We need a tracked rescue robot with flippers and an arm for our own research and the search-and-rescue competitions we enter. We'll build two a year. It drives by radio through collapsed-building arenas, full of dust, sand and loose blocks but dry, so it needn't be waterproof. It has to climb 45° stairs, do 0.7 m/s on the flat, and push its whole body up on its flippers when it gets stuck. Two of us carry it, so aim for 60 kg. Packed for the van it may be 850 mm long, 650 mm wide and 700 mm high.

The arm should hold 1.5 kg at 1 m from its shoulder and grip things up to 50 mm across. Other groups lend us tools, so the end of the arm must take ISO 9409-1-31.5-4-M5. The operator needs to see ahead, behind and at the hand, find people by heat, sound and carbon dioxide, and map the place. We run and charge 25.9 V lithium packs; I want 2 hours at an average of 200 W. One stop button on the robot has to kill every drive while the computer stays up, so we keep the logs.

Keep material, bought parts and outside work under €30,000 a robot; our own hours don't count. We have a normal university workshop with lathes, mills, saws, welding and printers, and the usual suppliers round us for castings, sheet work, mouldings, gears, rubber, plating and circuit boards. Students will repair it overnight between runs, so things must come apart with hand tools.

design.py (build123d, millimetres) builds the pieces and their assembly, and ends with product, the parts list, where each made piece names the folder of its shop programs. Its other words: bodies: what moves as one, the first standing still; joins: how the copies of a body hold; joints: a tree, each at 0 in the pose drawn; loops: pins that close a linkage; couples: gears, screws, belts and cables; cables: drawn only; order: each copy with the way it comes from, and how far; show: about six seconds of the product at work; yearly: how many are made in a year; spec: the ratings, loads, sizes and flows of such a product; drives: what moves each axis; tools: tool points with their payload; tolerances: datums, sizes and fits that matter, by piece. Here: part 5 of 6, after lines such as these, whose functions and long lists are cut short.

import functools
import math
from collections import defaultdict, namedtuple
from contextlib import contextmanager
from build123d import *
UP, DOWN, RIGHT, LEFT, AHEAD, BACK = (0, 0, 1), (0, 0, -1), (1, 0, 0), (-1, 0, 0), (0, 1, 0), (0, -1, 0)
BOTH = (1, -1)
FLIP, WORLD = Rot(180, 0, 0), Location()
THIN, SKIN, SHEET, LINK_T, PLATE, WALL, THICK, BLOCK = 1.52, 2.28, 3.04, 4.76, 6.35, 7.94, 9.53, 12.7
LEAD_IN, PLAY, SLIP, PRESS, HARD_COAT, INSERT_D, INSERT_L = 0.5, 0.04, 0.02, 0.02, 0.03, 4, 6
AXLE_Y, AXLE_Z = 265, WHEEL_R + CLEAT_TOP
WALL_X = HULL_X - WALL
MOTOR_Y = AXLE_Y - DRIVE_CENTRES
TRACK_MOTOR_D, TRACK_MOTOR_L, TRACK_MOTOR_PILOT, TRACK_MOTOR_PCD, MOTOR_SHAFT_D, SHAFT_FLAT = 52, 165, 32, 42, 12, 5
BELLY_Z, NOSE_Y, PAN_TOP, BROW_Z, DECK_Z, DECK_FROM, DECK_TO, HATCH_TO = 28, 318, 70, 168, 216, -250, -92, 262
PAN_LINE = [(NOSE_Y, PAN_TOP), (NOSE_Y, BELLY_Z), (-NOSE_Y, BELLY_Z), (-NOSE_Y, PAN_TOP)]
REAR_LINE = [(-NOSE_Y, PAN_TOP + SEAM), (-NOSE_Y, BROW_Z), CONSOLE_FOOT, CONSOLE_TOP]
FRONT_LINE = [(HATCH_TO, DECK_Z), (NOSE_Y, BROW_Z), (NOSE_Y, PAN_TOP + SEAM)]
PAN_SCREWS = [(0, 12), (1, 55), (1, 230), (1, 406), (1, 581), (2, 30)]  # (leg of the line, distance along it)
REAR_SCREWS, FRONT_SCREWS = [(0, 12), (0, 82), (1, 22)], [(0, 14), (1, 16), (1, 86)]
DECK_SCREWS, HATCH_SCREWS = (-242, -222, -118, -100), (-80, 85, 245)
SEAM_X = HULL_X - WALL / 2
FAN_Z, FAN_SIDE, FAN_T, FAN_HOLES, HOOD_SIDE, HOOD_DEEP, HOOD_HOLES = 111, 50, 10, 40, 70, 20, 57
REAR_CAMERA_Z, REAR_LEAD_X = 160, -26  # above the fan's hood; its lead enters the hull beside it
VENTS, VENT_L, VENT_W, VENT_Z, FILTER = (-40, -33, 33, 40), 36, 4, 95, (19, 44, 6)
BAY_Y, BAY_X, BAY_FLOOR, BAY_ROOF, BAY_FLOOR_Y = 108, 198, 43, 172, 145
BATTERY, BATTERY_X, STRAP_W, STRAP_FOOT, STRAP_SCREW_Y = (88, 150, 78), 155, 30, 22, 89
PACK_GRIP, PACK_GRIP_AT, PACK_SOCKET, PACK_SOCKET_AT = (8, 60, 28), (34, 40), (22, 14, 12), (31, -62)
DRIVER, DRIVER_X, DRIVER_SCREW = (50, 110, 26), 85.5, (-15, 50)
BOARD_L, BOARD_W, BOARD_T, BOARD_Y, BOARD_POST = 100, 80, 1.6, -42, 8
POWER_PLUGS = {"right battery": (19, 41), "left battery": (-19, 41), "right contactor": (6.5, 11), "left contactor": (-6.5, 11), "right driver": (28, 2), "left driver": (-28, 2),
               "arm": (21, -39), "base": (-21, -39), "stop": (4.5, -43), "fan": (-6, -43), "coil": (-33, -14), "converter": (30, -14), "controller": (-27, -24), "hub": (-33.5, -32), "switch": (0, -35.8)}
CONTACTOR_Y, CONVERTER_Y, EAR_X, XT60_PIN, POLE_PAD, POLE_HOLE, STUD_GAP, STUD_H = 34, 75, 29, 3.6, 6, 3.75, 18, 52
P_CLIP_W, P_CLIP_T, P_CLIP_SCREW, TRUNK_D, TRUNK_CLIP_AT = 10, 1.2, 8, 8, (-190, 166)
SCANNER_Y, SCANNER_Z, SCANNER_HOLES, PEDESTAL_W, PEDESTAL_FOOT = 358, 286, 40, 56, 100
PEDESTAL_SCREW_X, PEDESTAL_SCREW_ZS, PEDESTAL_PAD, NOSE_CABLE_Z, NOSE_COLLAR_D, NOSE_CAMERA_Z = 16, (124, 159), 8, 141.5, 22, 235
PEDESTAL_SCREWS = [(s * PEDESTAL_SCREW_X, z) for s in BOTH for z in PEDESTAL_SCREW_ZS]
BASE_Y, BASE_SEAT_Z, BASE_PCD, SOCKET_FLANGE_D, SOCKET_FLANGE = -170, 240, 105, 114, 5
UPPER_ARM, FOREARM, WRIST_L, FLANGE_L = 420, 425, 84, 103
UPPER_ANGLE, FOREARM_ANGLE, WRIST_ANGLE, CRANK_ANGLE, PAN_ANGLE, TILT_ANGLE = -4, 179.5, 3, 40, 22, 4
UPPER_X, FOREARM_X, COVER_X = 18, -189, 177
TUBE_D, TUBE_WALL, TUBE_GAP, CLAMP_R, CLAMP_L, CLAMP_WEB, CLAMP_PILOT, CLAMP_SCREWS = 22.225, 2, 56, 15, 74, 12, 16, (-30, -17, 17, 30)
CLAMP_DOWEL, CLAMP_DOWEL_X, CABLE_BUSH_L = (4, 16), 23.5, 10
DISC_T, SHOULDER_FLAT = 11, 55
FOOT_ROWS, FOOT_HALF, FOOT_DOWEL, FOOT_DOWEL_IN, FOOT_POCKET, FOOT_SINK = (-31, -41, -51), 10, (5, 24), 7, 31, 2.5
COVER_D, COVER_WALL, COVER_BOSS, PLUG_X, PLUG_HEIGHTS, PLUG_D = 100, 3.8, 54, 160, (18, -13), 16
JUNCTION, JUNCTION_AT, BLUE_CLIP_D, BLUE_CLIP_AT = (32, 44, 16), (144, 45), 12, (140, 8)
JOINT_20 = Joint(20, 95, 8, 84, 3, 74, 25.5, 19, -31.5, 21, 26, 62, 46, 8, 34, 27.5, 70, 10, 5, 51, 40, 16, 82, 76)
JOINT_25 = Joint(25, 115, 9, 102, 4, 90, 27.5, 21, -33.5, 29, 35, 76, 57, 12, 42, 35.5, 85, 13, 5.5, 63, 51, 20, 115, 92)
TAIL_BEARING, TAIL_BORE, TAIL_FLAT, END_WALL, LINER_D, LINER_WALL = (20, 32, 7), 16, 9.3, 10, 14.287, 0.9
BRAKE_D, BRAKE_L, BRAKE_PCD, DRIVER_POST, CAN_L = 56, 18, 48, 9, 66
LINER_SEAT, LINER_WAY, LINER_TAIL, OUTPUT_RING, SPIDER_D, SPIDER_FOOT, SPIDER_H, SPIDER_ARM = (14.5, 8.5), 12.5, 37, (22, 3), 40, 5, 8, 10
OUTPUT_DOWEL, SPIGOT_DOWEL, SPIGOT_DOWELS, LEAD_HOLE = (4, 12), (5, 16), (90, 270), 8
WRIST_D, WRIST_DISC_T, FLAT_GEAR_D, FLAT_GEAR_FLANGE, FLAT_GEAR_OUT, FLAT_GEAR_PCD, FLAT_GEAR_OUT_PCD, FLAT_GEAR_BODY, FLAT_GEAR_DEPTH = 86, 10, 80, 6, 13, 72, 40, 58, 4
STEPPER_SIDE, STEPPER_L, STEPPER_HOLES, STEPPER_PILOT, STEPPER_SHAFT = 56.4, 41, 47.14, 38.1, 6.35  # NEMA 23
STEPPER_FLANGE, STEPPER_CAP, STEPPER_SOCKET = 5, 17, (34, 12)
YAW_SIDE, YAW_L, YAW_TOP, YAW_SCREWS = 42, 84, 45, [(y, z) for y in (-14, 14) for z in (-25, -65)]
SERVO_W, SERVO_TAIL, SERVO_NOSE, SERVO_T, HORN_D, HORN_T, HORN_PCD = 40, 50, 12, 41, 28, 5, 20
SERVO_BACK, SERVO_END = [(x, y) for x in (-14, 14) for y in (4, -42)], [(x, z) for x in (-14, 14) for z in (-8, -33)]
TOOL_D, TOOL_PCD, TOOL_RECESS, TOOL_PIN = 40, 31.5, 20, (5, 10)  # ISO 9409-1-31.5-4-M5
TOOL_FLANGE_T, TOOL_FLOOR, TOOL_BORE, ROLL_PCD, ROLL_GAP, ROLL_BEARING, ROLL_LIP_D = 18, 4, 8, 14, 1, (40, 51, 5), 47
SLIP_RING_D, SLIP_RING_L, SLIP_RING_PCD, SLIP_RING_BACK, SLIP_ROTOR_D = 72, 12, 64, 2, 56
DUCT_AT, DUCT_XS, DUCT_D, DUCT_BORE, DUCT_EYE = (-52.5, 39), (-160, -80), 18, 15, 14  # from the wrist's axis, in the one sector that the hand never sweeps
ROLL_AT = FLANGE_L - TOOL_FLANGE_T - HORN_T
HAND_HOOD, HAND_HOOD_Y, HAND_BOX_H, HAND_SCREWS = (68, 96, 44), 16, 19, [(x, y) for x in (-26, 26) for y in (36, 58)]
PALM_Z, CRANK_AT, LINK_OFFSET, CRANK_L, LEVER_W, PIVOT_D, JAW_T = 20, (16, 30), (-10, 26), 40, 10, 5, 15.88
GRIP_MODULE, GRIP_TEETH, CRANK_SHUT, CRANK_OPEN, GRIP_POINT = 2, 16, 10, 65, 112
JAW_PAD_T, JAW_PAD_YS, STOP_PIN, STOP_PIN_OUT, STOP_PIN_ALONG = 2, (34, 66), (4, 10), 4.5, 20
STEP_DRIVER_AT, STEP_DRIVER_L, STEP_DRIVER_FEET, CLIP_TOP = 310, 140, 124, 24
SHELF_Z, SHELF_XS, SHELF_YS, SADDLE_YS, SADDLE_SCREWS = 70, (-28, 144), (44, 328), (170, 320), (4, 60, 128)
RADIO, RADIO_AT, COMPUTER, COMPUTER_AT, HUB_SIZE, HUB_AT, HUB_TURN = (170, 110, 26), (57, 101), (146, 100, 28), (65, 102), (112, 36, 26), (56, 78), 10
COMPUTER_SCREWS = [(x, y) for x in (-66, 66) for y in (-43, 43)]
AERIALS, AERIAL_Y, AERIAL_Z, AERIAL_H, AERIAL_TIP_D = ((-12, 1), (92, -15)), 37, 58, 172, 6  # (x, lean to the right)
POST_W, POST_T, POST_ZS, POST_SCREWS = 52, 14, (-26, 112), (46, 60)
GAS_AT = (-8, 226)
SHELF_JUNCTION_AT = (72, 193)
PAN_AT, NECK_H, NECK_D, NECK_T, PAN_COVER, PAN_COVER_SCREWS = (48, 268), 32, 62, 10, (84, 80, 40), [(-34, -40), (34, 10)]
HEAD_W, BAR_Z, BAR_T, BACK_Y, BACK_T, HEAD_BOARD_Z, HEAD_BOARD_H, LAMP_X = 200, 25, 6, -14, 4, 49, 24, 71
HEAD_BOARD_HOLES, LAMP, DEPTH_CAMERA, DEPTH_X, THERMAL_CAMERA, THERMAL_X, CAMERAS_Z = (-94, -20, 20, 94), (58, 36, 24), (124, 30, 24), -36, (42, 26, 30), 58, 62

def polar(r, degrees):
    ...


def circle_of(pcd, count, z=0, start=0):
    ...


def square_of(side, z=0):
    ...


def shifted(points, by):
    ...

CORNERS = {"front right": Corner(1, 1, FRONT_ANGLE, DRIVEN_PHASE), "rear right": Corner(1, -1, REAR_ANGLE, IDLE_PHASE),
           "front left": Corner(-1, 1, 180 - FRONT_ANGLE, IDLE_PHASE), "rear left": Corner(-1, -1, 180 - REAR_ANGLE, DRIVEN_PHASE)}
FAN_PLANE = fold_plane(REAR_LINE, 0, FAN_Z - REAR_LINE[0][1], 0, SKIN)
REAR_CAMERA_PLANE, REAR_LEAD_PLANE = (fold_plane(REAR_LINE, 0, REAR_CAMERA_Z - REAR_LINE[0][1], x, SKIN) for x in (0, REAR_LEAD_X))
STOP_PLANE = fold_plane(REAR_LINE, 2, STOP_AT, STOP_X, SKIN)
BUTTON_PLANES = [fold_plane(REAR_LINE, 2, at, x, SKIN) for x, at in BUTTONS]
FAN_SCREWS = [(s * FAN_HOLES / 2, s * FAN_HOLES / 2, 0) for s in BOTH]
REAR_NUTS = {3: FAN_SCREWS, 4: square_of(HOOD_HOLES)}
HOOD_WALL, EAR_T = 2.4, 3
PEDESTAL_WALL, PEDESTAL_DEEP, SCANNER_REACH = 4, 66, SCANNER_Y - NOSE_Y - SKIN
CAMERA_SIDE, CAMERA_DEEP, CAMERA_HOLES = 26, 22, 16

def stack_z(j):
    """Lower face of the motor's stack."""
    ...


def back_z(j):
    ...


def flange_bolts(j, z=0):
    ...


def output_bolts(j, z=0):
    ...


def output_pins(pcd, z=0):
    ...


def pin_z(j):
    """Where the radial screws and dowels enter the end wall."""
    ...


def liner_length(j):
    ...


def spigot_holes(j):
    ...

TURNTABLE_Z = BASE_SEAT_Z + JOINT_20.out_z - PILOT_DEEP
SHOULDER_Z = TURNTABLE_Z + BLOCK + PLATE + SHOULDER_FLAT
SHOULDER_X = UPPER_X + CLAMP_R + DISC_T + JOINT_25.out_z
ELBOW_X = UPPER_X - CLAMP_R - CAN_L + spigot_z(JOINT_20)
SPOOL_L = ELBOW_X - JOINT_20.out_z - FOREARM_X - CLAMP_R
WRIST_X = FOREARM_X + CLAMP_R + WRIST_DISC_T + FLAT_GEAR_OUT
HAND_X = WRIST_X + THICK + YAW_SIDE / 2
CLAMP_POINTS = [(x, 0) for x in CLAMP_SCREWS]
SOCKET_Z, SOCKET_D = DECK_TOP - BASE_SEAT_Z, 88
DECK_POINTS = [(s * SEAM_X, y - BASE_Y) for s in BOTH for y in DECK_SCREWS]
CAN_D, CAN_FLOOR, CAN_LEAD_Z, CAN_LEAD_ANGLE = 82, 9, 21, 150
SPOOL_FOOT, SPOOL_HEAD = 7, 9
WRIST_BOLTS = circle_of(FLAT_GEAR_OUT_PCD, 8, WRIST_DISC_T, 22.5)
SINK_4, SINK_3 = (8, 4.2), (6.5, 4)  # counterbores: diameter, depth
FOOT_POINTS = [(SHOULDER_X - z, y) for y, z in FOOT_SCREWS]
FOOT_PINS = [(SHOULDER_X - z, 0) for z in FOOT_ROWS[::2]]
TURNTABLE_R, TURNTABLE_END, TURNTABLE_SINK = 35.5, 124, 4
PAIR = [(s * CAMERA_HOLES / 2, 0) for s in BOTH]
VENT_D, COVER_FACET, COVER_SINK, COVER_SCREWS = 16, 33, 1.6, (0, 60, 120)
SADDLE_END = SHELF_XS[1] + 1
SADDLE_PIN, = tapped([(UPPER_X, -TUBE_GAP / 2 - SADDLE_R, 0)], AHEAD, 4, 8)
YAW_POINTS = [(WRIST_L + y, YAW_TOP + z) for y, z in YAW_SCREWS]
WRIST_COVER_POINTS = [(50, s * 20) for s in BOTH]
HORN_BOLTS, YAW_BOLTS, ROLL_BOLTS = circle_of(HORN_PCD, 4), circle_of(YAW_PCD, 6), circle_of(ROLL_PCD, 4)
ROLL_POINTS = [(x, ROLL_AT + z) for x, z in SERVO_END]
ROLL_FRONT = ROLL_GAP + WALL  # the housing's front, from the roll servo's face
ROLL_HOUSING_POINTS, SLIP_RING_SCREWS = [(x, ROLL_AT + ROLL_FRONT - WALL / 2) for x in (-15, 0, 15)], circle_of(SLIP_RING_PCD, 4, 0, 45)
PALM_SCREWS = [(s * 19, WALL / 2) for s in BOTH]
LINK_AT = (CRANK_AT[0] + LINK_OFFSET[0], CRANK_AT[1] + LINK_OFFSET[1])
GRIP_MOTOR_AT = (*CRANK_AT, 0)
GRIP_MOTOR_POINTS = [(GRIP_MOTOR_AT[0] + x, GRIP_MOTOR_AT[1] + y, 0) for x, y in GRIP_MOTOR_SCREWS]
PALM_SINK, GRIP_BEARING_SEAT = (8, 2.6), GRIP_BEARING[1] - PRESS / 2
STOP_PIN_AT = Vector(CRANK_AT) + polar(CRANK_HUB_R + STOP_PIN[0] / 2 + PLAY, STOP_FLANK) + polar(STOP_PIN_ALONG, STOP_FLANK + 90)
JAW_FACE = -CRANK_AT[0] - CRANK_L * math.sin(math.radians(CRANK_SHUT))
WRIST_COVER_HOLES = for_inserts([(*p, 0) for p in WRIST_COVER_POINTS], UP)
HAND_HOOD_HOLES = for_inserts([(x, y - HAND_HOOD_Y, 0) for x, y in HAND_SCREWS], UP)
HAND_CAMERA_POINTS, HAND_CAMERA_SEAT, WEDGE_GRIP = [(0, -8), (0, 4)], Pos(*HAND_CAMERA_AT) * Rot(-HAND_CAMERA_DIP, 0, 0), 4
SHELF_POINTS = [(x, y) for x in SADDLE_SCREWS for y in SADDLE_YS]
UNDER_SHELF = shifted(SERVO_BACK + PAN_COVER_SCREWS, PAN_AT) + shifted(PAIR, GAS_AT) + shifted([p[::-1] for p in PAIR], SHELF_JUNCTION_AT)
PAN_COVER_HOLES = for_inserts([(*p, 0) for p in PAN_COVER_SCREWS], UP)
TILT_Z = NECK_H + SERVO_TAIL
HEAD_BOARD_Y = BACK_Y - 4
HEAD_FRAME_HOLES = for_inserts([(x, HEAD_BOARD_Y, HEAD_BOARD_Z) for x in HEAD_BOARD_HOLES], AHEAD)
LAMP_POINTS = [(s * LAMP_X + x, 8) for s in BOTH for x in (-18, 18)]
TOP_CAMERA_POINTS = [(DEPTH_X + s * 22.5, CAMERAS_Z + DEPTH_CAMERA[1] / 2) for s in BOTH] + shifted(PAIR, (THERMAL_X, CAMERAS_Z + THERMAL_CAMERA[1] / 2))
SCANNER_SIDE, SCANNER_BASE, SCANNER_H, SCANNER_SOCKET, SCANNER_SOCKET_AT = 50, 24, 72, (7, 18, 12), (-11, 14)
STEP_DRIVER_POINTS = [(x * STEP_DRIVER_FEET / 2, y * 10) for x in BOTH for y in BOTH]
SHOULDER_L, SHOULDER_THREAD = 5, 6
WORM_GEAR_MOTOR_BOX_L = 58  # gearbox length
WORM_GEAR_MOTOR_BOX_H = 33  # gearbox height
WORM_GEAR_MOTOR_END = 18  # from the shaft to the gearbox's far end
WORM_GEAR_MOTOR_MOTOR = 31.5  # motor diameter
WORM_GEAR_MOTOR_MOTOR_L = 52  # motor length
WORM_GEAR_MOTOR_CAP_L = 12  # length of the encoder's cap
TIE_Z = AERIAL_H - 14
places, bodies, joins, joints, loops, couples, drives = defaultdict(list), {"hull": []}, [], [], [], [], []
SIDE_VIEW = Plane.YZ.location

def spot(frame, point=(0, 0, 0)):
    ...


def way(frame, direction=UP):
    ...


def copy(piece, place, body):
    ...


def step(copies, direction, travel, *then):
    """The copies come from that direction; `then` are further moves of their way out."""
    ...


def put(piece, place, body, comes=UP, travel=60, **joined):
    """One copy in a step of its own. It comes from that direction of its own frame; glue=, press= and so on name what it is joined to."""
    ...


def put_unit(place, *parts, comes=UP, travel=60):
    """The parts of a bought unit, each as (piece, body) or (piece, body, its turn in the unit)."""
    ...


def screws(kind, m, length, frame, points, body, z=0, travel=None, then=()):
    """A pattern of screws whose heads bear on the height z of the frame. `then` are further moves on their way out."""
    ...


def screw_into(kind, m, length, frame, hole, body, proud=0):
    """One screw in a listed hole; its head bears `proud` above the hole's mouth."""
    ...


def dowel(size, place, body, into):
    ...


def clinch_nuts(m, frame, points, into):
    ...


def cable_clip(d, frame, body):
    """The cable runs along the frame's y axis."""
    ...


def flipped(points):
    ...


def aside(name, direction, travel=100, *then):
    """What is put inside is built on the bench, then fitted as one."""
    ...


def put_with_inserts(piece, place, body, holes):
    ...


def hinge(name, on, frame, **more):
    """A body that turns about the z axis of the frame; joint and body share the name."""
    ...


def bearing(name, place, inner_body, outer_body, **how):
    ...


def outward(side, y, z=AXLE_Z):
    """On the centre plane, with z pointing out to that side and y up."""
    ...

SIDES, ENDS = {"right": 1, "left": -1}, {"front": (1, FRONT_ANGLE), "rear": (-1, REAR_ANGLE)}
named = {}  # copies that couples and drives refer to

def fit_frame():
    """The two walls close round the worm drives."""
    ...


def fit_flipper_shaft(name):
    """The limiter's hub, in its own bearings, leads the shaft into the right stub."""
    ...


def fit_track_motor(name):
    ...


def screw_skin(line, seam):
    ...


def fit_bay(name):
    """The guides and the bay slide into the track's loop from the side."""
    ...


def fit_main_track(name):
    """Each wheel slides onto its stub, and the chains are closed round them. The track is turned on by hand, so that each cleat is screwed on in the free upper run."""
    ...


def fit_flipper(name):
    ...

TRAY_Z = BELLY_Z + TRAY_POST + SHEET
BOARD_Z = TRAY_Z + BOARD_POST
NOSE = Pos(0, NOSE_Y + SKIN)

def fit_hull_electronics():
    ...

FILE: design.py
def fit_end_walls():
    with aside("rear wall", BACK, 80):
        wall = put("Rear wall", SIDE_VIEW, "hull")
        stop, fan = SIDE_VIEW * STOP_PLANE.location, SIDE_VIEW * FAN_PLANE.location
        for m, points in REAR_NUTS.items():
            clinch_nuts(m, fan * FLIP * Pos(0, 0, SKIN), flipped(points), wall)
        for plane in BUTTON_PLANES:
            put("Push button", SIDE_VIEW * plane.location, "hull")
            put("Push button nut", SIDE_VIEW * plane.location * FLIP * Pos(0, 0, SKIN), "hull", travel=20)
        put_unit(stop, ("Stop button body", "hull"), ("Stop button head", "hull"))
        put("Stop button nut", stop * FLIP * Pos(0, 0, SKIN), "hull", travel=40)
        put("Fan", fan, "hull")
        screws("Button screw", 3, 14, fan, FAN_SCREWS, "hull", FAN_T)
        put("Fan hood", fan, "hull")
        screws("Button screw", 4, 25, fan, square_of(HOOD_HOLES), "hull", HOOD_DEEP)
        eye = SIDE_VIEW * REAR_CAMERA_PLANE.location
        put("Camera", eye, "hull")
        screws("Button screw", 3, 8, eye * FLIP, PAIR, "hull", SKIN)
        put("Flange bush", SIDE_VIEW * REAR_LEAD_PLANE.location * Pos(0, 0, 3), "hull", travel=20, glue=wall)
    screw_skin(REAR_LINE, REAR_SCREWS)
    forward = NOSE * Plane((0, PEDESTAL_WALL, 0), x_dir=LEFT, z_dir=AHEAD).location
    with aside("front wall", AHEAD, 80):
        put("Scanner pedestal", NOSE, "hull")
        put_unit(Pos(0, SCANNER_Y, SCANNER_Z), ("Scanner base", "hull"), ("Scanner window", "hull"), ("Scanner socket", "hull"))
        screws("Button screw", 3, 8, Pos(0, SCANNER_Y, SCANNER_Z) * FLIP, square_of(SCANNER_HOLES), "hull", PEDESTAL_WALL)
        put("Camera", forward * Pos(0, NOSE_CAMERA_Z), "hull")
        screws("Button screw", 3, 8, forward * Pos(0, NOSE_CAMERA_Z) * FLIP, [(s * CAMERA_HOLES / 2, 0) for s in BOTH], "hull", PEDESTAL_WALL)
        wall, = step([copy("Front wall", SIDE_VIEW, "hull")], BACK, 30)
        for pair in (VENTS[:2], VENTS[2:]):
            put("Filter mat", Pos(sum(pair) / 2, NOSE_Y, VENT_Z) * Plane.XZ.location, "hull", glue=wall)
        step([copy("Nut bar", Plane((0, NOSE_Y - PLATE / 2, z), x_dir=DOWN, z_dir=RIGHT).location, "hull") for z in PEDESTAL_SCREW_ZS], BACK, 80)
        screws("Button screw", 4, 16, forward, PEDESTAL_SCREWS, "hull", PEDESTAL_PAD - PEDESTAL_WALL)
    screw_skin(FRONT_LINE, FRONT_SCREWS)
    put("Hatch", Pos(0, 0, DECK_Z), "hull", travel=20)
    screws("Button screw", 4, 10, WORLD, [(s * SEAM_X, y) for s in BOTH for y in HATCH_SCREWS], "hull", DECK_Z + SKIN)


def fit_chassis():
    fit_frame()
    for name in ENDS:
        fit_flipper_shaft(name)
    for name in SIDES:
        fit_track_motor(name)
    for name in SIDES:
        fit_main_track(name)
        fit_bay(name)
    step([copy("Floor pan", SIDE_VIEW, "hull")], DOWN, 80)
    screw_skin(PAN_LINE, PAN_SCREWS)
    fit_hull_electronics()
    fit_end_walls()
    for name in CORNERS:
        fit_flipper(name)


# Frames of the links: x runs along the link, and z along the joint's axis to the right.
SHOULDER = outward(1, BASE_Y, SHOULDER_Z)
UPPER = SHOULDER * Rot(0, 0, UPPER_ANGLE)
FORE = UPPER * Pos(UPPER_ARM, 0) * Rot(0, 0, FOREARM_ANGLE - UPPER_ANGLE)
WRIST = FORE * Pos(FOREARM, 0) * Rot(0, 0, WRIST_ANGLE - FOREARM_ANGLE)
LEFTWARD = Rot(0, 180, 0)
UPRIGHT = Plane((0, 0, 0), x_dir=UP, z_dir=AHEAD).location  # from a link's frame to x right, y along the link, z up
BASE_JOINT, SHOULDER_JOINT, ELBOW_JOINT = Pos(0, BASE_Y, BASE_SEAT_Z), SHOULDER * Pos(0, 0, SHOULDER_X) * LEFTWARD, UPPER * Pos(UPPER_ARM, 0, ELBOW_X) * LEFTWARD
SHELF = UPPER * UPRIGHT
SHELF_TOP = SHELF * Pos(0, 0, SHELF_Z + SHEET)
HAND = WRIST * Pos(WRIST_L, 0, HAND_X) * UPRIGHT
GRIPPER = HAND * Pos(0, FLANGE_L) * LEFTWARD  # palm and motor hang below the jaws, out of the camera's sight
DUCT = FORE * Pos(FOREARM + DUCT_AT[0], DUCT_AT[1])
CAN_PLACE = UPPER * Pos(UPPER_ARM, 0, UPPER_X - CLAMP_R) * LEFTWARD
CAN_LEAD = CAN_PLACE * Plane((0, 0, CAN_LEAD_Z), x_dir=UP, z_dir=polar(1, CAN_LEAD_ANGLE)).location
NECK = SHELF_TOP * Pos(*PAN_AT, SERVO_T + HORN_T) * Rot(0, 0, PAN_ANGLE)
HEAD = NECK * Pos(0, 0, TILT_Z) * Rot(TILT_ANGLE, 0, 0)
FORWARD, REARWARD = Plane((0, 0, 0), x_dir=LEFT, z_dir=AHEAD).location, Plane.XZ.location  # y stays up
UNFOLDED = {"elbow": -90, "wrist pitch": FOREARM_ANGLE - WRIST_ANGLE}  # the stowed hand lies beside the forearm, and swings out before it turns


def drive(name, on, frame, span, by, rated, peak, speed, moves, after=None, **more):
    hinge(name, on, frame, moves=moves, **({"range": span} if span else {}), **({"after": after} if after else {}))
    drives.append({"joint": name, "by": by, "rated": rated, "peak": peak, "speed": speed, **more})


def pin_output(frame, pcd, body, output):
    for point in output_pins(pcd, -OUTPUT_DOWEL[1] / 2):
        dowel(OUTPUT_DOWEL, frame * Pos(*point), body, output)


def pin_spigot(name, frame, body):
    """Two dowels carry the housing's torque; they stand out so that they can be drawn."""
    for angle in SPIGOT_DOWELS:
        place = frame * Plane((0, 0, pin_z(JOINT_20)), z_dir=polar(1, angle)).location
        dowel(SPIGOT_DOWEL, place * Pos(0, 0, (JOINT_20.spigot - SPIGOT_DOWEL[1]) / 2), body, named[name, "housing"])


def fit_joint(name, j, frame, fixed, moving, turn=0):
    """Housing, motor, reducer, tail bearing, brake, encoders, driver and liner. Gives the stator and the rotor."""
    spin, rear = f"{name} rotor", frame * Pos(0, 0, back_z(j)) * FLIP
    housing = named[name, "housing"] = put(f"Joint housing {j.size}", frame, fixed)
    stator = put(f"Stator {j.size}", frame * Pos(0, 0, stack_z(j)), fixed, travel=70, glue=housing)
    with aside(f"{name} reducer", way(frame), 110):
        _, output, wave = put_unit(frame, (f"Reducer housing {j.size}", fixed), (f"Reducer output {j.size}", moving, turn), (f"Reducer input {j.size}", spin))
        shaft = put(f"Rotor shaft {j.size}", frame, spin, DOWN)
        screws("Cap screw", 3, j.rotor_screw, frame * FLIP, circle_of(j.in_pcd, 6), spin, -stack_z(j), travel=70)
        rotor = put(f"Rotor {j.size}", frame * Pos(0, 0, stack_z(j)), spin, DOWN, 70, glue=shaft)
    screws("Cap screw", j.screw, 16, frame, flange_bolts(j), fixed, j.flange)
    pin_output(frame * Pos(0, 0, j.out_z) * Rot(0, 0, turn), j.out_pcd, moving, output)
    inner, outer = bearing("Tail bearing", rear * Pos(0, 0, -TAIL_BEARING[2]), spin, fixed)
    joins.extend([[inner, shaft, "glue"], [outer, housing, "press"]])
    put_unit(rear, ("Brake body", fixed), ("Brake disc", spin))
    put("Joint encoder ring", rear * Pos(0, 0, BRAKE_L + 2), spin, glue=shaft)
    put("Joint driver", rear * Pos(0, 0, BRAKE_L), fixed)
    board = rear * Pos(0, 0, BRAKE_L + DRIVER_POST + BOARD_T)
    with aside(f"{name} liner", way(rear), 150):
        liner = named[name, "liner"] = put("Cable liner" if j.size == 20 else "Encoder tube", rear * Pos(0, 0, LINER_TAIL - liner_length(j)), moving)
        put("Output encoder ring", board * Pos(0, 0, 1), moving, glue=liner)
    put("Liner spider", board, fixed)
    screws("Cap screw", 3, 40, board, circle_of(BRAKE_PCD, 3, 0, -90), fixed, SPIDER_FOOT)
    hinge(spin, fixed, frame)
    couples.append({"follows": spin, "drive": name, "ratio": -160 if name == "base" else 160, "between": [wave, output], "unit": True})
    return [stator, rotor]


def put_with_dowels(piece, place, face, body, comes=UP):
    """A piece that carries a tube clamp on the given face. Its two dowels carry the joint's torque."""
    seat = put(piece, place, body, comes)
    for s in BOTH:
        dowel(CLAMP_DOWEL, place * face * Pos(s * CLAMP_DOWEL_X, 0, -CLAMP_DOWEL[1] / 2), body, seat)
    return seat


@contextmanager
def fit_link(frame, x, length, tube, body, far_turn):
    """Two tubes bonded into a clamp at each end, each located by the tip of a screw."""
    near, far = frame * Pos(0, 0, x), frame * Pos(length, 0, x) * far_turn
    first = put("Tube clamp", near, body)
    tubes = [put(tube, near * Plane((-CLAMP_L / 2, s * TUBE_GAP / 2, 0), x_dir=UP, z_dir=RIGHT).location, body, travel=90, glue=first) for s in BOTH]
    yield tubes
    second, = step([copy("Tube clamp", far, body)], way(frame, RIGHT), 90)
    joins.extend([second, t, "glue"] for t in tubes)
    for clamp in (near, far):
        screws("Cap screw", 4, 6, clamp * FLIP, [(0, s * TUBE_GAP / 2) for s in BOTH], body, CLAMP_R)
    for end, out in ((-CLAMP_L / 2, LEFT), (length + CLAMP_L / 2, RIGHT)):
        for s, wired in zip(BOTH, tubes if body == "forearm" else tubes[:1]):
            put("Tube bush", near * Plane((end, s * TUBE_GAP / 2, 0), z_dir=out).location, body, travel=20, glue=wired)
    elbow, clamp = (far, second) if body == "upper arm" else (near, first)
    put("Clamp bush", elbow * Pos(0, 0, CLAMP_R - CLAMP_WEB) * FLIP, body, travel=40, glue=clamp)


def fit_turret():
    deck = Pos(0, BASE_Y, DECK_Z)
    with aside("arm base", UP, 100):
        put("Base deck", deck, "hull")
        put("Base socket", BASE_JOINT, "hull")
        screws("Cap screw", 5, 12, deck, circle_of(BASE_PCD, 6, 0, 30), "hull", WALL + SOCKET_FLANGE)
        with aside("base joint", UP, 110):
            motor = fit_joint("base", JOINT_20, BASE_JOINT, "hull", "turret")
        for hole in spigot_holes(JOINT_20):
            screw_into("Button screw", 4, 10, BASE_JOINT, hole, "hull", (SOCKET_D - PLAY - JOINT_20.spigot) / 2)
        pin_spigot("base", BASE_JOINT, "hull")
    screws("Button screw", 4, 16, deck, DECK_POINTS, "hull", WALL)
    drive("base", "hull", BASE_JOINT, [-170, 170], motor, 40, 92, 30, brake=True, moves="turret", after={"shoulder": 30})
    table = Pos(0, BASE_Y, TURNTABLE_Z)
    with aside("turret", UP, 130):
        motor = fit_joint("shoulder", JOINT_25, SHOULDER_JOINT, "turret", "upper arm", -UPPER_ANGLE)
        disc = put_with_dowels("Shoulder disc", UPPER * Pos(0, 0, SHOULDER_X - JOINT_25.out_z) * LEFTWARD, Pos(0, 0, DISC_T), "upper arm")
        joins.append([named["shoulder", "liner"], disc, "glue"])
        screws("Cap screw", 4, 12, UPPER * Pos(0, 0, SHOULDER_X - JOINT_25.out_z) * LEFTWARD, output_bolts(JOINT_25), "upper arm", DISC_T - SINK_4[1])
        with aside("shoulder cover", RIGHT, 70):
            cover = put("Shoulder cover", SHOULDER_JOINT, "turret")
            put("Breather", SHOULDER * Pos(0, 0, COVER_X), "turret", glue=cover)
            for h in PLUG_HEIGHTS:
                seat = SHOULDER * Plane((COVER_BOSS, h, PLUG_X), x_dir=UP, z_dir=RIGHT).location
                put("Shoulder plug", seat, "turret")
                step([copy("Shoulder plug nut", seat * FLIP * Pos(0, 0, COVER_WALL), "turret")], BACK, 25, (-70, 0, 0))
        for hole in spigot_holes(JOINT_25):
            screw_into("Button screw", 4, 8, SHOULDER_JOINT, hole, "turret", (COVER_D - JOINT_25.spigot) / 2 - COVER_SINK)
        for point in FOOT_PINS:
            dowel(FOOT_DOWEL, table * Pos(*point, BLOCK + PLATE + FOOT_DOWEL_IN) * FLIP, "turret", named["shoulder", "housing"])
        with aside("shoulder guard", DOWN):
            put("Shoulder guard", table * Pos(0, 0, BLOCK), "turret")
            put("Junction box", table * Pos(*JUNCTION_AT, BLOCK) * FLIP, "turret")
            screws("Button screw", 3, 12, table * Pos(*JUNCTION_AT), PAIR, "turret", BLOCK + PLATE)
            cable_clip(BLUE_CLIP_D, table * Pos(*BLUE_CLIP_AT, BLOCK) * FLIP, "turret")
        plate = put("Turntable", table, "turret", DOWN)
        screws("Cap screw", 5, 25, table * FLIP, FOOT_POINTS, "turret", -FOOT_SINK)
    joins.append([named["base", "liner"], plate, "glue"])
    screws("Cap screw", 4, 12, table, output_bolts(JOINT_20), "turret", BLOCK - TURNTABLE_SINK)
    drive("shoulder", "turret", SHOULDER * Pos(0, 0, SHOULDER_X), [0, 120], motor, 87, 229, 20, brake=True, moves="upper arm")  # so far the aerials clear the tracks at any angle of the base


def fit_upper_arm():
    body = "upper arm"
    with aside("upper arm", LEFT, 60), fit_link(UPPER, UPPER_X, UPPER_ARM, "Upper arm tube", body, LEFTWARD) as tubes:
        for y in SADDLE_YS:
            saddle = put("Shelf saddle", SHELF * Pos(0, y) * REARWARD, body, DOWN, UPPER_ARM)
            joins.extend([saddle, t, "glue"] for t in tubes)
            screw_into("Cap screw", 4, 8, SHELF * Pos(0, y) * REARWARD, SADDLE_PIN, body)
    screws("Cap screw", 5, 20, UPPER * Pos(0, 0, UPPER_X) * LEFTWARD, CLAMP_POINTS, body, CLAMP_WEB - CLAMP_R)
    with aside("elbow", LEFT, 60):
        motor = fit_joint("elbow", JOINT_20, ELBOW_JOINT, body, "forearm", UPPER_ANGLE - FOREARM_ANGLE)
        spool_place = FORE * Pos(0, 0, ELBOW_X - JOINT_20.out_z) * LEFTWARD
        spool = put_with_dowels("Elbow spool", spool_place, Pos(0, 0, SPOOL_L), "forearm")
        joins.append([named["elbow", "liner"], spool, "glue"])
        screws("Cap screw", 4, 12, spool_place, output_bolts(JOINT_20), "forearm", SPOOL_FOOT, travel=SPOOL_L + 15)
        can = put_with_dowels("Elbow can", CAN_PLACE, FLIP, body, DOWN)
        put("Flange bush", CAN_LEAD * Pos(0, 0, CAN_D / 2 + 3), body, travel=20, glue=can)
        pin_spigot("elbow", ELBOW_JOINT, body)
        for hole in spigot_holes(JOINT_20):
            screw_into("Button screw", 4, 8, ELBOW_JOINT, hole, body, (CAN_D - JOINT_20.spigot) / 2)
    screws("Cap screw", 5, 20, UPPER * Pos(UPPER_ARM, 0, UPPER_X), CLAMP_POINTS, body, CLAMP_WEB - CLAMP_R)
    drive("elbow", body, FORE * Pos(0, 0, ELBOW_X), [UPPER_ANGLE - FOREARM_ANGLE, 0], motor, 40, 92, 30, brake=True, moves="forearm")


def fit_forearm():
    body = "forearm"
    top = FORE * Pos(STEP_DRIVER_AT, -TUBE_GAP / 2, FOREARM_X) * Rot(90, 0, 0)
    with aside("forearm", LEFT, 80):
        with fit_link(FORE, FOREARM_X, FOREARM, "Forearm tube", body, WORLD) as tubes:
            for s in (-1, 1):
                put("Driver saddle", top * Pos(s * STEP_DRIVER_FEET / 2, 0) * SIDE_VIEW, body, travel=FOREARM, glue=tubes[1])
            put("Cable duct", DUCT * Pos(0, 0, DUCT_XS[0]), body, RIGHT, 130, glue=tubes[0])
        put("Stepper driver", top * Pos(0, 0, CLIP_TOP), body)
        screws("Button screw", 3, 8, top, STEP_DRIVER_POINTS, body, CLIP_TOP + EAR_T)
    screws("Cap screw", 5, 20, FORE * Pos(0, 0, FOREARM_X) * LEFTWARD, CLAMP_POINTS, body, CLAMP_WEB - CLAMP_R)


def fit_wrist():
    body, spin = "wrist", "wrist rotor"
    plate = WRIST * Pos(0, 0, WRIST_X)
    gear, face, yaw = plate * LEFTWARD, plate * Pos(0, 0, THICK) * LEFTWARD, HAND * Pos(0, 0, YAW_TOP)
    disc = FORE * Pos(FOREARM, 0, WRIST_X - FLAT_GEAR_OUT) * LEFTWARD
    with aside("wrist", RIGHT, 15, (0, 0, 200)):
        put("Wrist plate", plate, body)
        servo = put_unit(yaw, ("Yaw servo", body), ("Yaw horn", "hand"), comes=RIGHT)
        put_with_inserts("Wrist cover", plate * Pos(0, 0, THICK), body, WRIST_COVER_HOLES)
        screws("Cap screw", 3, 16, plate * FLIP, flipped(YAW_POINTS + WRIST_COVER_POINTS), body)
        _, output, wave = put_unit(gear, ("Wrist reducer housing", body), ("Wrist reducer output", "forearm", WRIST_ANGLE - FOREARM_ANGLE), ("Wrist reducer input", spin))
        screws("Cap screw", 3, 14, gear, circle_of(FLAT_GEAR_PCD, 8, 0, 22.5), body, FLAT_GEAR_FLANGE)
        motor = put_unit(face, ("Stepper", body), ("Stepper shaft", spin), ("Stepper brake", body), comes=DOWN)[:2]
        screws("Cap screw", 4, 12, plate, square_of(STEPPER_HOLES), body, THICK + STEPPER_FLANGE, travel=70)
        pin_output(disc, FLAT_GEAR_OUT_PCD, "forearm", output)
        put_with_dowels("Wrist disc", disc, Pos(0, 0, WRIST_DISC_T), "forearm")
        screws("Cap screw", 3, 10, disc, WRIST_BOLTS, "forearm", WRIST_DISC_T - SINK_3[1])
        drive("wrist pitch", "forearm", plate, [0, UNFOLDED["wrist pitch"] + 90], motor, 16, 37, 60, brake=True, moves=body, after={"elbow": UNFOLDED["elbow"]})
        drive("wrist yaw", body, yaw, [-90, 90], servo, 5.1, 10, 60, brake=True, moves="hand", after=UNFOLDED)
        fit_hand()
        fit_gripper()
    screws("Cap screw", 5, 20, FORE * Pos(FOREARM, 0, FOREARM_X) * LEFTWARD, CLAMP_POINTS, "forearm", CLAMP_WEB - CLAMP_R)
    hinge(spin, body, gear)
    couples.append({"follows": spin, "drive": "wrist pitch", "ratio": -100, "between": [wave, output], "unit": True})


def fit_hand():
    body, under = "hand", HAND * Pos(0, 0, YAW_TOP + HORN_T)
    roll, hood = HAND * Pos(0, ROLL_AT) * Rot(-90, 0, 0), under * Pos(0, HAND_HOOD_Y, LINK_T + HAND_BOX_H)
    with aside("hand", way(HAND), 100):
        put("Yaw plate", under, body)
        servo = put_unit(roll, ("Roll servo", body), ("Roll horn", "gripper"), comes=AHEAD)
        screws("Cap screw", 3, 8, under, ROLL_POINTS, body, LINK_T)
        front = roll * Pos(0, 0, ROLL_FRONT)
        with aside("roll bearing", way(roll), 40):
            flange = put("Tool flange", roll * Pos(0, 0, HORN_T), "gripper")
            inner, _ = bearing("Roll bearing", front * FLIP, "gripper", body)
            put("Roll housing", front * Rot(0, 0, 180), body, DOWN)
            _, rotor = put_unit(front, ("Slip ring stator", body), ("Slip ring rotor", "gripper"))
            joins.extend([part, flange, "glue"] for part in (inner, rotor))
            screws("Button screw", 3, 16, front, SLIP_RING_SCREWS, body, SLIP_RING_L - SLIP_RING_BACK)
        screws("Cap screw", 3, 8, roll, ROLL_BOLTS, "gripper", HORN_T + TOOL_FLOOR, travel=30)
        screws("Button screw", 4, 12, under, ROLL_HOUSING_POINTS, body, LINK_T)
        with aside("gripper back", way(roll), 40):
            back = put("Gripper back", GRIPPER * FORWARD, "gripper")
            dowel(TOOL_PIN, GRIPPER * FORWARD * Pos(0, TOOL_PCD / 2, TOOL_PIN[1] / 2) * FLIP, "gripper", back)
        screws("Button screw", 5, 16, GRIPPER * FORWARD, circle_of(TOOL_PCD, 4, 0, 45), "gripper", WALL)
    screws("Cap screw", 3, 10, under, YAW_BOLTS, body, LINK_T)
    put("Gripper driver", under * Pos(0, 0, LINK_T), body)
    with aside("hand camera", way(HAND), 60):
        put_with_inserts("Hand hood", hood, body, HAND_HOOD_HOLES)
        step([copy("Hand camera", hood * HAND_CAMERA_SEAT, body)], way(hood, AHEAD), 90)
        screws("Button screw", 3, 8, hood * HAND_CAMERA_SEAT * FLIP, flipped(HAND_CAMERA_POINTS), body, WEDGE_GRIP, travel=25)
    screws("Cap screw", 3, 30, under * FLIP, flipped(HAND_SCREWS), body)
    drive("tool roll", body, roll, None, servo, 3, 8, 60, moves="gripper", after=UNFOLDED)

def fit_gripper():
    body, palm = "gripper", GRIPPER * Pos(0, 0, PALM_Z)
    reach = polar(CRANK_L, 90 - CRANK_ANGLE)
    cranks = {}
    with aside("gripper", way(palm), 100):
        plate, seat = put("Palm", palm, body), palm * Pos(*GRIP_MOTOR_AT)
        dowel(STOP_PIN, palm * Pos(STOP_PIN_AT) * Pos(0, 0, STOP_PIN[1] - STOP_PIN_OUT) * FLIP, body, plate)
        inner, outer = bearing("Grip bearing", seat * Pos(0, 0, LEAD_IN), "left crank", body)
        motor = put_unit(seat * Pos(0, 0, PLATE) * FLIP, ("Gripper gearbox", body), ("Gripper motor shaft", "left crank", CRANK_ANGLE - 90),
                         ("Gripper motor", body), ("Gripper encoder", body), comes=DOWN)[:2]
        joins.extend([[outer, plate, "press"], [inner, motor[1], "press"]])  # the inner ring is a push fit
        screws("Button screw", 4, 8, palm * FLIP, flipped(GRIP_MOTOR_POINTS), body, -PALM_SINK[1])
        for name, s in (("right", -1), ("left", 1)):  # the right side is the left side turned over
            half = palm * Pos(0, 0, -SHOULDER_L / 2) * (WORLD if s > 0 else LEFTWARD)
            crank, link, jaw = (f"{name} {part}" for part in ("crank", "link", "jaw"))
            lever = Pos(0, 0, -LINK_T / 2) * Rot(0, 0, 90 - CRANK_ANGLE)
            cranks[s] = put("Driven crank" if s > 0 else "Idle crank", half * Pos(*CRANK_AT) * lever, crank, (0, 0, -s), **({"press": motor[1]} if s > 0 else {}))
            put("Jaw link", half * Pos(*LINK_AT) * lever, link, (0, 0, -s))
            roots = [palm * Pos(s * x, y) * FLIP for x, y in (CRANK_AT, LINK_AT)]
            tips = [root * Pos(s * reach.X, -reach.Y, SHOULDER_L) for root in roots]
            step([copy("Pivot screw", root, body) for root in roots[s > 0:]], way(HAND), 20)
            finger = half * Pos(*CRANK_AT, -s * (SHOULDER_L + JAW_T) / 2) * Pos(reach)
            bare = put("Jaw", finger, jaw, (0, 0, -s))
            put("Jaw pad", finger * Plane((JAW_FACE + JAW_PAD_T, sum(JAW_PAD_YS) / 2, 0), x_dir=UP, z_dir=LEFT).location, jaw, travel=10, glue=bare)
            step([copy("Pivot screw", tip * FLIP, jaw) for tip in tips], way(palm), 40)
            if s > 0:
                drive("grip", body, roots[0], [CRANK_SHUT - CRANK_ANGLE, CRANK_OPEN - CRANK_ANGLE], motor, 3.5, 7, 48, moves=crank)  # 44 N at each jaw
            else:
                hinge(crank, body, roots[0])
            hinge(link, body, roots[1])
            hinge(jaw, crank, tips[0])
            loops.append({"between": [link, jaw], "at": spot(tips[1]), "axis": way(HAND)})
    screws("Button screw", 4, 12, palm, PALM_SCREWS, body, PLATE)
    couples.append({"follows": "right crank", "drive": "grip", "ratio": -1, "between": [cranks[-1], cranks[1]]})


def fit_shelf():
    body, under = "upper arm", SHELF * Pos(0, 0, SHELF_Z) * FLIP
    pan = SHELF_TOP * Pos(*PAN_AT, SERVO_T)
    with aside("shelf", way(SHELF), 200):
        put("Shelf", SHELF * Pos(0, 0, SHELF_Z), body)
        radio = put("Radio", SHELF * Pos(*RADIO_AT, SHELF_Z - RADIO[2]), body, DOWN)
        computer = put("Computer", SHELF_TOP * Pos(*COMPUTER_AT), body)
        screws("Cap screw", 3, 30, SHELF_TOP * Pos(*COMPUTER_AT), COMPUTER_SCREWS, body, COMPUTER[2] - 6, travel=40)
        put("USB hub", SHELF_TOP * Pos(*HUB_AT, COMPUTER[2]) * Rot(0, 0, HUB_TURN), body, glue=computer)  # held by adhesive hook-and-loop tape
        put("Gas sensor", SHELF_TOP * Pos(*GAS_AT), body)
        put("Junction box", SHELF_TOP * Pos(*SHELF_JUNCTION_AT) * Rot(0, 0, 90), body)
        servo = put_unit(pan, ("Head servo", body), ("Head horn", "neck", PAN_ANGLE))
        put_with_inserts("Pan cover", SHELF_TOP * Pos(*PAN_AT), body, PAN_COVER_HOLES)
        screws("Button screw", 3, 8, under, flipped(UNDER_SHELF), body)
        with aside("aerials", way(SHELF, BACK), 30):
            tie = put("Aerial tie", SHELF * Pos(0, AERIAL_Y, AERIAL_Z + TIE_Z), body)
            for x, lean in AERIALS:
                put("Aerial", SHELF * Pos(x, AERIAL_Y, AERIAL_Z) * Rot(0, lean, 0), body, DOWN, 30, glue=tie, press=radio)  # its coupling nut screws onto the radio
    screws("Button screw", 4, 8, SHELF_TOP, SHELF_POINTS, body)
    post = SHELF * Pos(SADDLE_END, SADDLE_YS[0]) * SIDE_VIEW
    put("Cable post", post, body)
    screws("Button screw", 4, 16, post, [(0, z) for z in POST_SCREWS], body, POST_T - 4, travel=25)
    drive("head pan", body, pan, [-150 - PAN_ANGLE, 150 - PAN_ANGLE], servo, 3, 8, 120, moves="neck")


def fit_head():
    body, tilt = "head", NECK * Pos(SERVO_T / 2, 0, TILT_Z) * SIDE_VIEW
    put("Neck", NECK, "neck")
    screws("Cap screw", 3, 14, NECK, HORN_BOLTS, "neck", NECK_T, travel=100)
    servo = put_unit(tilt, ("Head servo", "neck"), ("Head horn", body, TILT_ANGLE), comes=AHEAD, travel=80)
    screws("Button screw", 3, 14, tilt * FLIP, flipped(SERVO_BACK), "neck", SERVO_T + NECK_T)
    put_with_inserts("Head frame", HEAD, body, HEAD_FRAME_HOLES)
    screws("Cap screw", 3, 14, HEAD * SIDE_VIEW, HORN_BOLTS, body, SERVO_T / 2 + HORN_T + NECK_T)
    step([copy("Lamp", HEAD * Pos(s * LAMP_X, 0, BAR_Z - LAMP[2]), body) for s in BOTH], way(HEAD, AHEAD), 60)
    screws("Cap screw", 3, 10, HEAD, LAMP_POINTS, body, BAR_Z + BAR_T)
    step([copy(piece, HEAD * Pos(x, BACK_Y + BACK_T, CAMERAS_Z + size[1] / 2) * FORWARD, body)
          for piece, x, size in (("Depth camera", DEPTH_X, DEPTH_CAMERA), ("Thermal camera", THERMAL_X, THERMAL_CAMERA))], way(HEAD, AHEAD), 60)
    screws("Button screw", 3, 8, HEAD * REARWARD, TOP_CAMERA_POINTS, body, -BACK_Y)
    board = HEAD * Pos(0, HEAD_BOARD_Y, HEAD_BOARD_Z) * REARWARD
    put("Head board", board, body)
    screws("Button screw", 3, 8, board, [(x, 0) for x in HEAD_BOARD_HOLES], body, BOARD_T)
    drive("head tilt", "neck", tilt, [-90, 30], servo, 3, 8, 120, moves=body)


for fit in (fit_chassis, fit_turret, fit_upper_arm, fit_forearm, fit_wrist, fit_shelf, fit_head):
    fit()


# ---------------------------------------------------------------- cables
cables = []
DARK, BLUE, GREY, WHITE, RED, YELLOW = "black rubber", "#3f78d0 plastic", "#b9b7b2 plastic", "white plastic", "#c83040 plastic", "#e0d070 plastic"


def cable(d, finish, *runs):
    """Each run is (body, frame, corner, corner, ...). The corners are rounded as far as their neighbours allow."""
    corners = [(body, Vector(spot(frame, p))) for body, frame, *points in runs for p in points]
    legs = [b - a for (_, a), (_, b) in zip(corners, corners[1:])]
    room = [min(leg.length * (0.95 if k in (0, len(legs) - 1) else 0.5), 60) for k, leg in enumerate(legs)]
    through = [(*corners[0], legs[0])]
    for k, (body, corner) in enumerate(corners[1:-1]):
        for sign, leg in ((-1, legs[k]), (1, legs[k + 1])):
            point = corner + leg.normalized() * sign * min(room[k:k + 2])
            if min((point - through[-1][1]).length, (point - corners[-1][1]).length) > 3.5:
                through.append((body, point, leg))
    through.append((*corners[-1], legs[-1]))
    cables.append({"d": d, "finish": finish, "through": [[body, spot(WORLD, point), spot(WORLD, leg.normalized())] for body, point, leg in through]})


def in_hull(d, finish, *corners):
    cable(d, finish, ("hull", WORLD, *corners))


def plug(name, high, pin=(0, 0)):
    """The last leg of a cable, which comes down from that height into a plug of the power board."""
    (x, y), = shifted([POWER_PLUGS[name]], pin)
    return (x, y + BOARD_Y, high), (x, y + BOARD_Y, BOARD_Z + BOARD_T)


def wire_hull():
    terminal_x, terminal_z = DRIVER_X - 18, BAY_FLOOR + DRIVER[2] - 2
    for name, s in SIDES.items():
        def terminal(y, high):
            return (s * terminal_x, y, high), (s * terminal_x, y, terminal_z)
        for colour, pole in ((RED, 1), (DARK, -1)):  # 4 mm2
            x, y, z = BATTERY_X + PACK_SOCKET_AT[0] + pole * XT60_PIN, PACK_SOCKET_AT[1] + PACK_SOCKET[1] / 2, BAY_FLOOR + BATTERY[2] + PACK_SOCKET[2] / 2
            in_hull(4, colour, (s * x, s * y, z), (s * x, s * (y + 35), 137 + 2 * pole), (s * 75, -1, 142 + 3 * pole), *plug(f"{name} battery", 142 + 3 * pole, (-s * pole * XT60_PIN, 0)))
            in_hull(4, colour, *terminal(-12 + 4 * pole, 124 + 3 * pole)[::-1], *plug(f"{name} driver", 124 + 3 * pole, (-s * pole * XT60_PIN, 0)))
            stud = (s * STUD_GAP / 2, CONTACTOR_Y - pole * STUD_GAP / 2)
            in_hull(4, RED, (*stud, TRAY_Z + STUD_H), (*stud, 171 - 5 * pole), *plug(f"{name} contactor", 171 - 5 * pole, (0, pole * POLE_PAD)))
        cap = (s * (WALL_X - TRACK_MOTOR_L + 9), s * MOTOR_Y)
        in_hull(7, DARK, (*cap, AXLE_Z + TRACK_MOTOR_D / 2 - 2), (*cap, 152), (-s * 20, s * MOTOR_Y, 141), (s * 5, s * 104, 153), (s * 70, s * 62, 152), *terminal(s * 34, 112))
        in_hull(4, DARK, (s * 14.7, s * 20, 63), (s * (terminal_x - 5), s * 20, 63))
    in_hull(2.5, DARK, (-21, CONTACTOR_Y, 112), (-42, CONTACTOR_Y, 112), (-44, -52, 112), *plug("coil", 112))
    in_hull(4, DARK, (24, CONVERTER_Y, 103), (43, CONVERTER_Y, 106), (40, 25, 152), *plug("converter", 152))
    in_hull(3, DARK, (34, 123, 186), (34, 90, 186), (-27, 30, 186), *plug("controller", 186))
    in_hull(3, DARK, (28, 180, 180), (-28, 180, 180))
    in_hull(2.5, DARK, (-34, 123, 190), *plug("hub", 190))
    in_hull(3, DARK, (42, 123, 158), (42, 108, 156), (42, 80, 130), (90, 70, 125), (90, 0, 110), (terminal_x, -30, 110), (terminal_x, -30, terminal_z))
    in_hull(3, DARK, (terminal_x, -37, terminal_z), (terminal_x, -37, 84), (30, -62, 80), (-30, -62, 80), (-terminal_x, -27, 84), (-terminal_x, -27, terminal_z))
    cable(3, DARK, ("hull", SIDE_VIEW * STOP_PLANE.location, (0, -7.5, -28), (0, -30, -28)), ("hull", WORLD, (20, -218, 134), (41, -190, 134), (41, -120, 134), *plug("stop", 142)))
    for k, plane in enumerate(BUTTON_PLANES):
        z = 160 + 2.5 * k
        end = ((-44, -80, z + 34), (-44, 60, z + 34), (0, 100, z + 34), (0, 150, z + 34), (28, 150, z + 34)) if k else plug("switch", z)
        cable(2, DARK, ("hull", SIDE_VIEW * plane.location, (0, 0, -14), (0, 0, -44)), ("hull", WORLD, (-44, -205, z), (-44, -120, z), *end))
    in_hull(2.5, DARK, (0, -NOSE_Y - SKIN, FAN_Z + 8), (0, -315, FAN_Z + 8), (-10, -306, 156), (-38, -290, 156), (-38, -200, 137), (-38, -126, 134), *plug("fan", 131))
    in_hull(2.5, DARK, (-CAMERA_SIDE / 2, -332, REAR_CAMERA_Z), (REAR_LEAD_X, -332, REAR_CAMERA_Z), (REAR_LEAD_X, -300, REAR_CAMERA_Z), (-45, -280, 165), (-45, -205, 172),
            (-45, -120, 172), (-45, -80, 206), (-45, 85, 206), (-42, 105, 197), (-42, 123, 197))
    in_hull(3, DARK, (46, AXLE_Y - 14, 142), (44, 225, 142), (38, 215, 168), (38, 197, 168))
    in_hull(3, DARK, (46, 14 - AXLE_Y, 142), (46, -170, 135), (46, -110, 135), (45, -80, 196), (45, 123, 196))
    in_hull(5, DARK, (-21, -151, 143.5), *plug("base", 143.5))
    socket = (SCANNER_Y + SCANNER_SOCKET_AT[0], SCANNER_Z + SCANNER_SOCKET_AT[1])
    in_hull(4, DARK, (SCANNER_SIDE / 2 + SCANNER_SOCKET[0], *socket), (52, *socket), (48, 380, 215), (10, 385, 150), (-3, 352, NOSE_CABLE_Z), (-3, 305, NOSE_CABLE_Z),
            (-20, 280, 174), (-38, 240, 170), (-38, 197, 170))
    in_hull(3, DARK, (0, 335, NOSE_CAMERA_Z - CAMERA_SIDE / 2), (4, 340, NOSE_CABLE_Z + 2), (4, 305, NOSE_CABLE_Z + 2), (-8, 280, 184), (-34, 240, 184), (-34, 197, 184))


def wire_joint(j, frame, body):
    """The stator's leads pass through the end wall, along the brake, to the driver."""
    x, y, _ = polar(31, 30)
    cable(3, RED, (body, frame, (x, y, stack_z(j)), (x, y, back_z(j) - BRAKE_L - DRIVER_POST)))
    cable(1.5, DARK, (body, frame, (-x * 0.8, 0, back_z(j) - BRAKE_L), (-x * 0.8, 0, back_z(j) - BRAKE_L - DRIVER_POST)))


THICK_ASIDE, THIN_ASIDE = 2.1, 4  # two cables side by side in a liner or a tube
LOOP_X = FOREARM_X - 14  # the forearm's loops lie close to its clamps, inside the left flippers' sweep and above the tensioned track


def through_duct(u, v, x, reach, back):
    """A cable's place in the duct, and the free loop in the plane x that lets the wrist pitch through its range."""
    # The loops behind the wrist stay on the forearm's side of the hand's swing
    return (("forearm", DUCT, (u, v, DUCT_XS[0] + 24), (u, v, 2 * DUCT_XS[1] - x - 10), (u, v, x)), ("wrist", DUCT, (-reach, v, x), (-reach, -62, x), (-back, -62, x)))


def wire_arm():
    box = Pos(0, BASE_Y, TURNTABLE_Z + BLOCK - JUNCTION[2] / 2) * Pos(*JUNCTION_AT)
    side, end, tube, mouth = JUNCTION[0] / 2, JUNCTION[1] / 2, TUBE_GAP / 2, CLAMP_L / 2
    clip_x, clip_z = WALL_X - P_CLIP_T - TRUNK_D / 2, TRUNK_CLIP_AT[1]
    trunk, usb = BASE_Y - THICK_ASIDE, BASE_Y + THIN_ASIDE
    cable(TRUNK_D, DARK, ("hull", WORLD, *plug("arm", clip_z)[::-1], (clip_x, -140, clip_z), (clip_x, -226, clip_z), (32, -219, 100), (0, trunk, 100), (0, trunk, 190)),
          ("turret", WORLD, (0, trunk, 243), (0, trunk, 292), (-48, trunk, 292), (-44, -100, 276), (70, -112, 261)), ("turret", box, (-side, 13, 0)))
    cable(4, DARK, ("hull", WORLD, (-40, 123, 176), (-40, -60, 176), (-33, -100, 152), (-31, -130, 141), (-34, -154, 130), (-28, usb, 122), (0, usb, 124), (0, usb, 190)),
          ("turret", WORLD, (0, usb, 250), (0, usb, 288), (-40, usb, 288), (-37, -109, 276), (70, -121, 261)), ("turret", box, (-side, 4, 0)))
    for d, z, off in ((7, -1.6, -THICK_ASIDE), (4.5, 4.4, THIN_ASIDE)):
        x = BLUE_CLIP_AT[0] - JUNCTION_AT[0]
        loop = [("turret", box, (x, -end, z), (x, -84, z)), ("turret", WORLD, (70, -262 + z, 268 + z), (6 + z, -282 + z, 304))]
        along = [(-mouth - 66, tube - off, UPPER_X), (10, tube - off, UPPER_X), (UPPER_ARM + mouth + 32, tube - off, UPPER_X)]
        if d < 7:
            cable(d, BLUE, *loop, ("upper arm", UPPER, *along), ("upper arm", CAN_LEAD, (0, 0, 80), (0, 0, 27)))
            continue
        cable(d, BLUE, *loop, ("upper arm", UPPER, *along, (UPPER_ARM + mouth + 32, 14 - off, 84), (UPPER_ARM, -off, 84), (UPPER_ARM, -off, -30)),
              ("forearm", FORE, (0, off, LOOP_X + 46), (0, off, LOOP_X), (-56, -20, LOOP_X), (-64, tube, FOREARM_X), (FOREARM - 10, tube - 2, FOREARM_X - 3), (FOREARM + mouth + 29, tube - 2, FOREARM_X - 3)),
              ("forearm", DUCT, (118, 22, -164), (74, 18, -159), (55, 8, -198), (0, 4.5, LOOP_X)), *through_duct(0, 3.8, -56, 88, 41), ("wrist", HAND, (62, 8, -30), (YAW_SIDE / 2, 8, -30)))
    plug_end = COVER_BOSS + 56
    cable(6, GREY, ("turret", box, (10, end, -3)), ("turret", WORLD, (170, -5, 254), (170, 0, SHOULDER_Z + PLUG_HEIGHTS[0])), ("turret", SHOULDER, (plug_end, PLUG_HEIGHTS[0], PLUG_X)))
    cable(3, YELLOW, ("turret", box, (3, end, 3)), ("turret", WORLD, (166, -42, 272), (PLUG_X, -38, SHOULDER_Z + PLUG_HEIGHTS[1])), ("turret", SHOULDER, (plug_end, PLUG_HEIGHTS[1], PLUG_X)))
    for h in PLUG_HEIGHTS:
        cable(2.5, RED, ("turret", SHOULDER, (COVER_BOSS - 10, h, PLUG_X), (29, 0.7 * h, SHOULDER_X - back_z(JOINT_25) + BRAKE_L + DRIVER_POST)))
    radio_back = RADIO_AT[1] - RADIO[1] / 2
    cable(6, WHITE, ("turret", box, (10, -end, -2)), ("turret", WORLD, (160, -228, 262), (154, -232, 350)), ("upper arm", WORLD, (110, -200, 398)), ("upper arm", SHELF, (108, 15, 64), (108, radio_back, 58)))
    junction = (SHELF_JUNCTION_AT[1] + 7, SHELF_Z + SHEET + JUNCTION[2] / 2)
    to_junction = (44, 0, 66), (44, 34, 52), (46, 58, 26), (62, 180, 32), (122, 215, 36), (122, *junction), (SHELF_JUNCTION_AT[0] + end, *junction)
    for d, x, z, ends in ((5.5, 50, -4, to_junction), (4, 72, 3, ((66, 0, 70), (66, 30, 87), (66, COMPUTER_AT[1] - COMPUTER[1] / 2, 87)))):
        cable(d, DARK, ("turret", box, (-13, -end, z), (-14, -50, z), (-17, -86, z)), ("turret", WORLD, (x + 8, -214, 280), (x, -240, 322)), ("upper arm", WORLD, (x, -222, 378)), ("upper arm", SHELF, *ends))


def wire_wrist():
    tube, mouth, right = TUBE_GAP / 2, CLAMP_L / 2, YAW_SIDE / 2
    socket = WRIST * Pos(STEPPER_SOCKET[0] / 2, -(STEPPER_SIDE + STEPPER_SOCKET[1]) / 2, WRIST_X + THICK + STEPPER_L + STEPPER_CAP)
    driver = FORE * Pos(STEP_DRIVER_AT + STEP_DRIVER_FEET / 2 - 7, -tube - CLIP_TOP - 9, FOREARM_X)
    cable(4, DARK, ("forearm", driver, (0, 0, 15), (30, 0, 15)), ("forearm", DUCT, (98, -86, -164), (112, -18, -162), (80, 12, -164), (42, 12, -171), (-4.5, -4, -179)),
          *through_duct(-4.5, -1.5, -73, 52, -30), ("wrist", socket, (-5, 0, 22), (-5, 0, 0)))
    cable(4, DARK, ("forearm", driver, (0, 0, 4), (32, 0, 6)), ("forearm", DUCT, (22, -76, -168), (0, -50, -168), (0, -33, -174), (0, -5, -174)),
          *through_duct(0, -5, -63, 80, 31), ("wrist", HAND, (48, -2, -30), (right, -2, -30)))
    behind = [(38, -40, -18), (38, -40, 30)]  # the hand's leads rise behind the yaw servo, and end near its axis
    cable(3, DARK, ("wrist", HAND, (right, -14, -18), (40, -14, -18), *behind), ("hand", HAND, (36, -40, 66), (0, -40, 66), (0, -16, 66)))
    cable(4, DARK, ("upper arm", SHELF, (110, COMPUTER_AT[1] + COMPUTER[1] / 2, 93), (110, 240, 93), (100, 270, 44), (70, 330, 36)),
          ("upper arm", UPPER, (UPPER_ARM, -THIN_ASIDE, 62), (UPPER_ARM, -THIN_ASIDE, -30)),
          ("forearm", FORE, (0, THIN_ASIDE, LOOP_X), (-30, 6, LOOP_X), (-56, 6, FOREARM_X), (-56, -tube, FOREARM_X), (FOREARM - 10, -tube, FOREARM_X), (FOREARM + mouth + 30, -tube, FOREARM_X)),
          ("forearm", DUCT, (160, -32, -206), (182, 26, -190), (140, 40, -162), (80, 9, -174), (40, 6, -168), (4.5, -2, -175)), *through_duct(4.5, -1.5, -68, 90, 22),
          ("wrist", HAND, (42, -8, -24), *[(x + 2, y - 5, z) for x, y, z in behind]), ("hand", HAND, (60, -30, 70), (60, -10, 97), (24, -10, 97), (0, -6, 99), (0, 26, 101)))
    cable(3, DARK, ("hand", HAND, (30, 48, 64), (48, 48, 64), (48, 56, 28), (SERVO_W / 2, 56, 28)))
    ring_y = ROLL_AT + ROLL_FRONT + SLIP_RING_L / 2
    cable(3.5, DARK, ("hand", HAND, (26, 64, 64), (26, ring_y, 64), (26, ring_y, 25)))
    end = GRIP_MOTOR_AT[0] + WORM_GEAR_MOTOR_END - WORM_GEAR_MOTOR_BOX_L - WORM_GEAR_MOTOR_MOTOR_L - WORM_GEAR_MOTOR_CAP_L
    ring_face, motor = ROLL_AT + ROLL_FRONT + SLIP_RING_L - FLANGE_L, PALM_Z + PLATE + WORM_GEAR_MOTOR_BOX_H / 2
    cable(3.5, DARK, ("gripper", GRIPPER, (-8, ring_face, -23), (-8, 14, -23), (end + 6, 14, -23), (end + 6, CRANK_AT[1], 0), (end + 6, CRANK_AT[1], motor - WORM_GEAR_MOTOR_MOTOR / 2 + 1.5)))
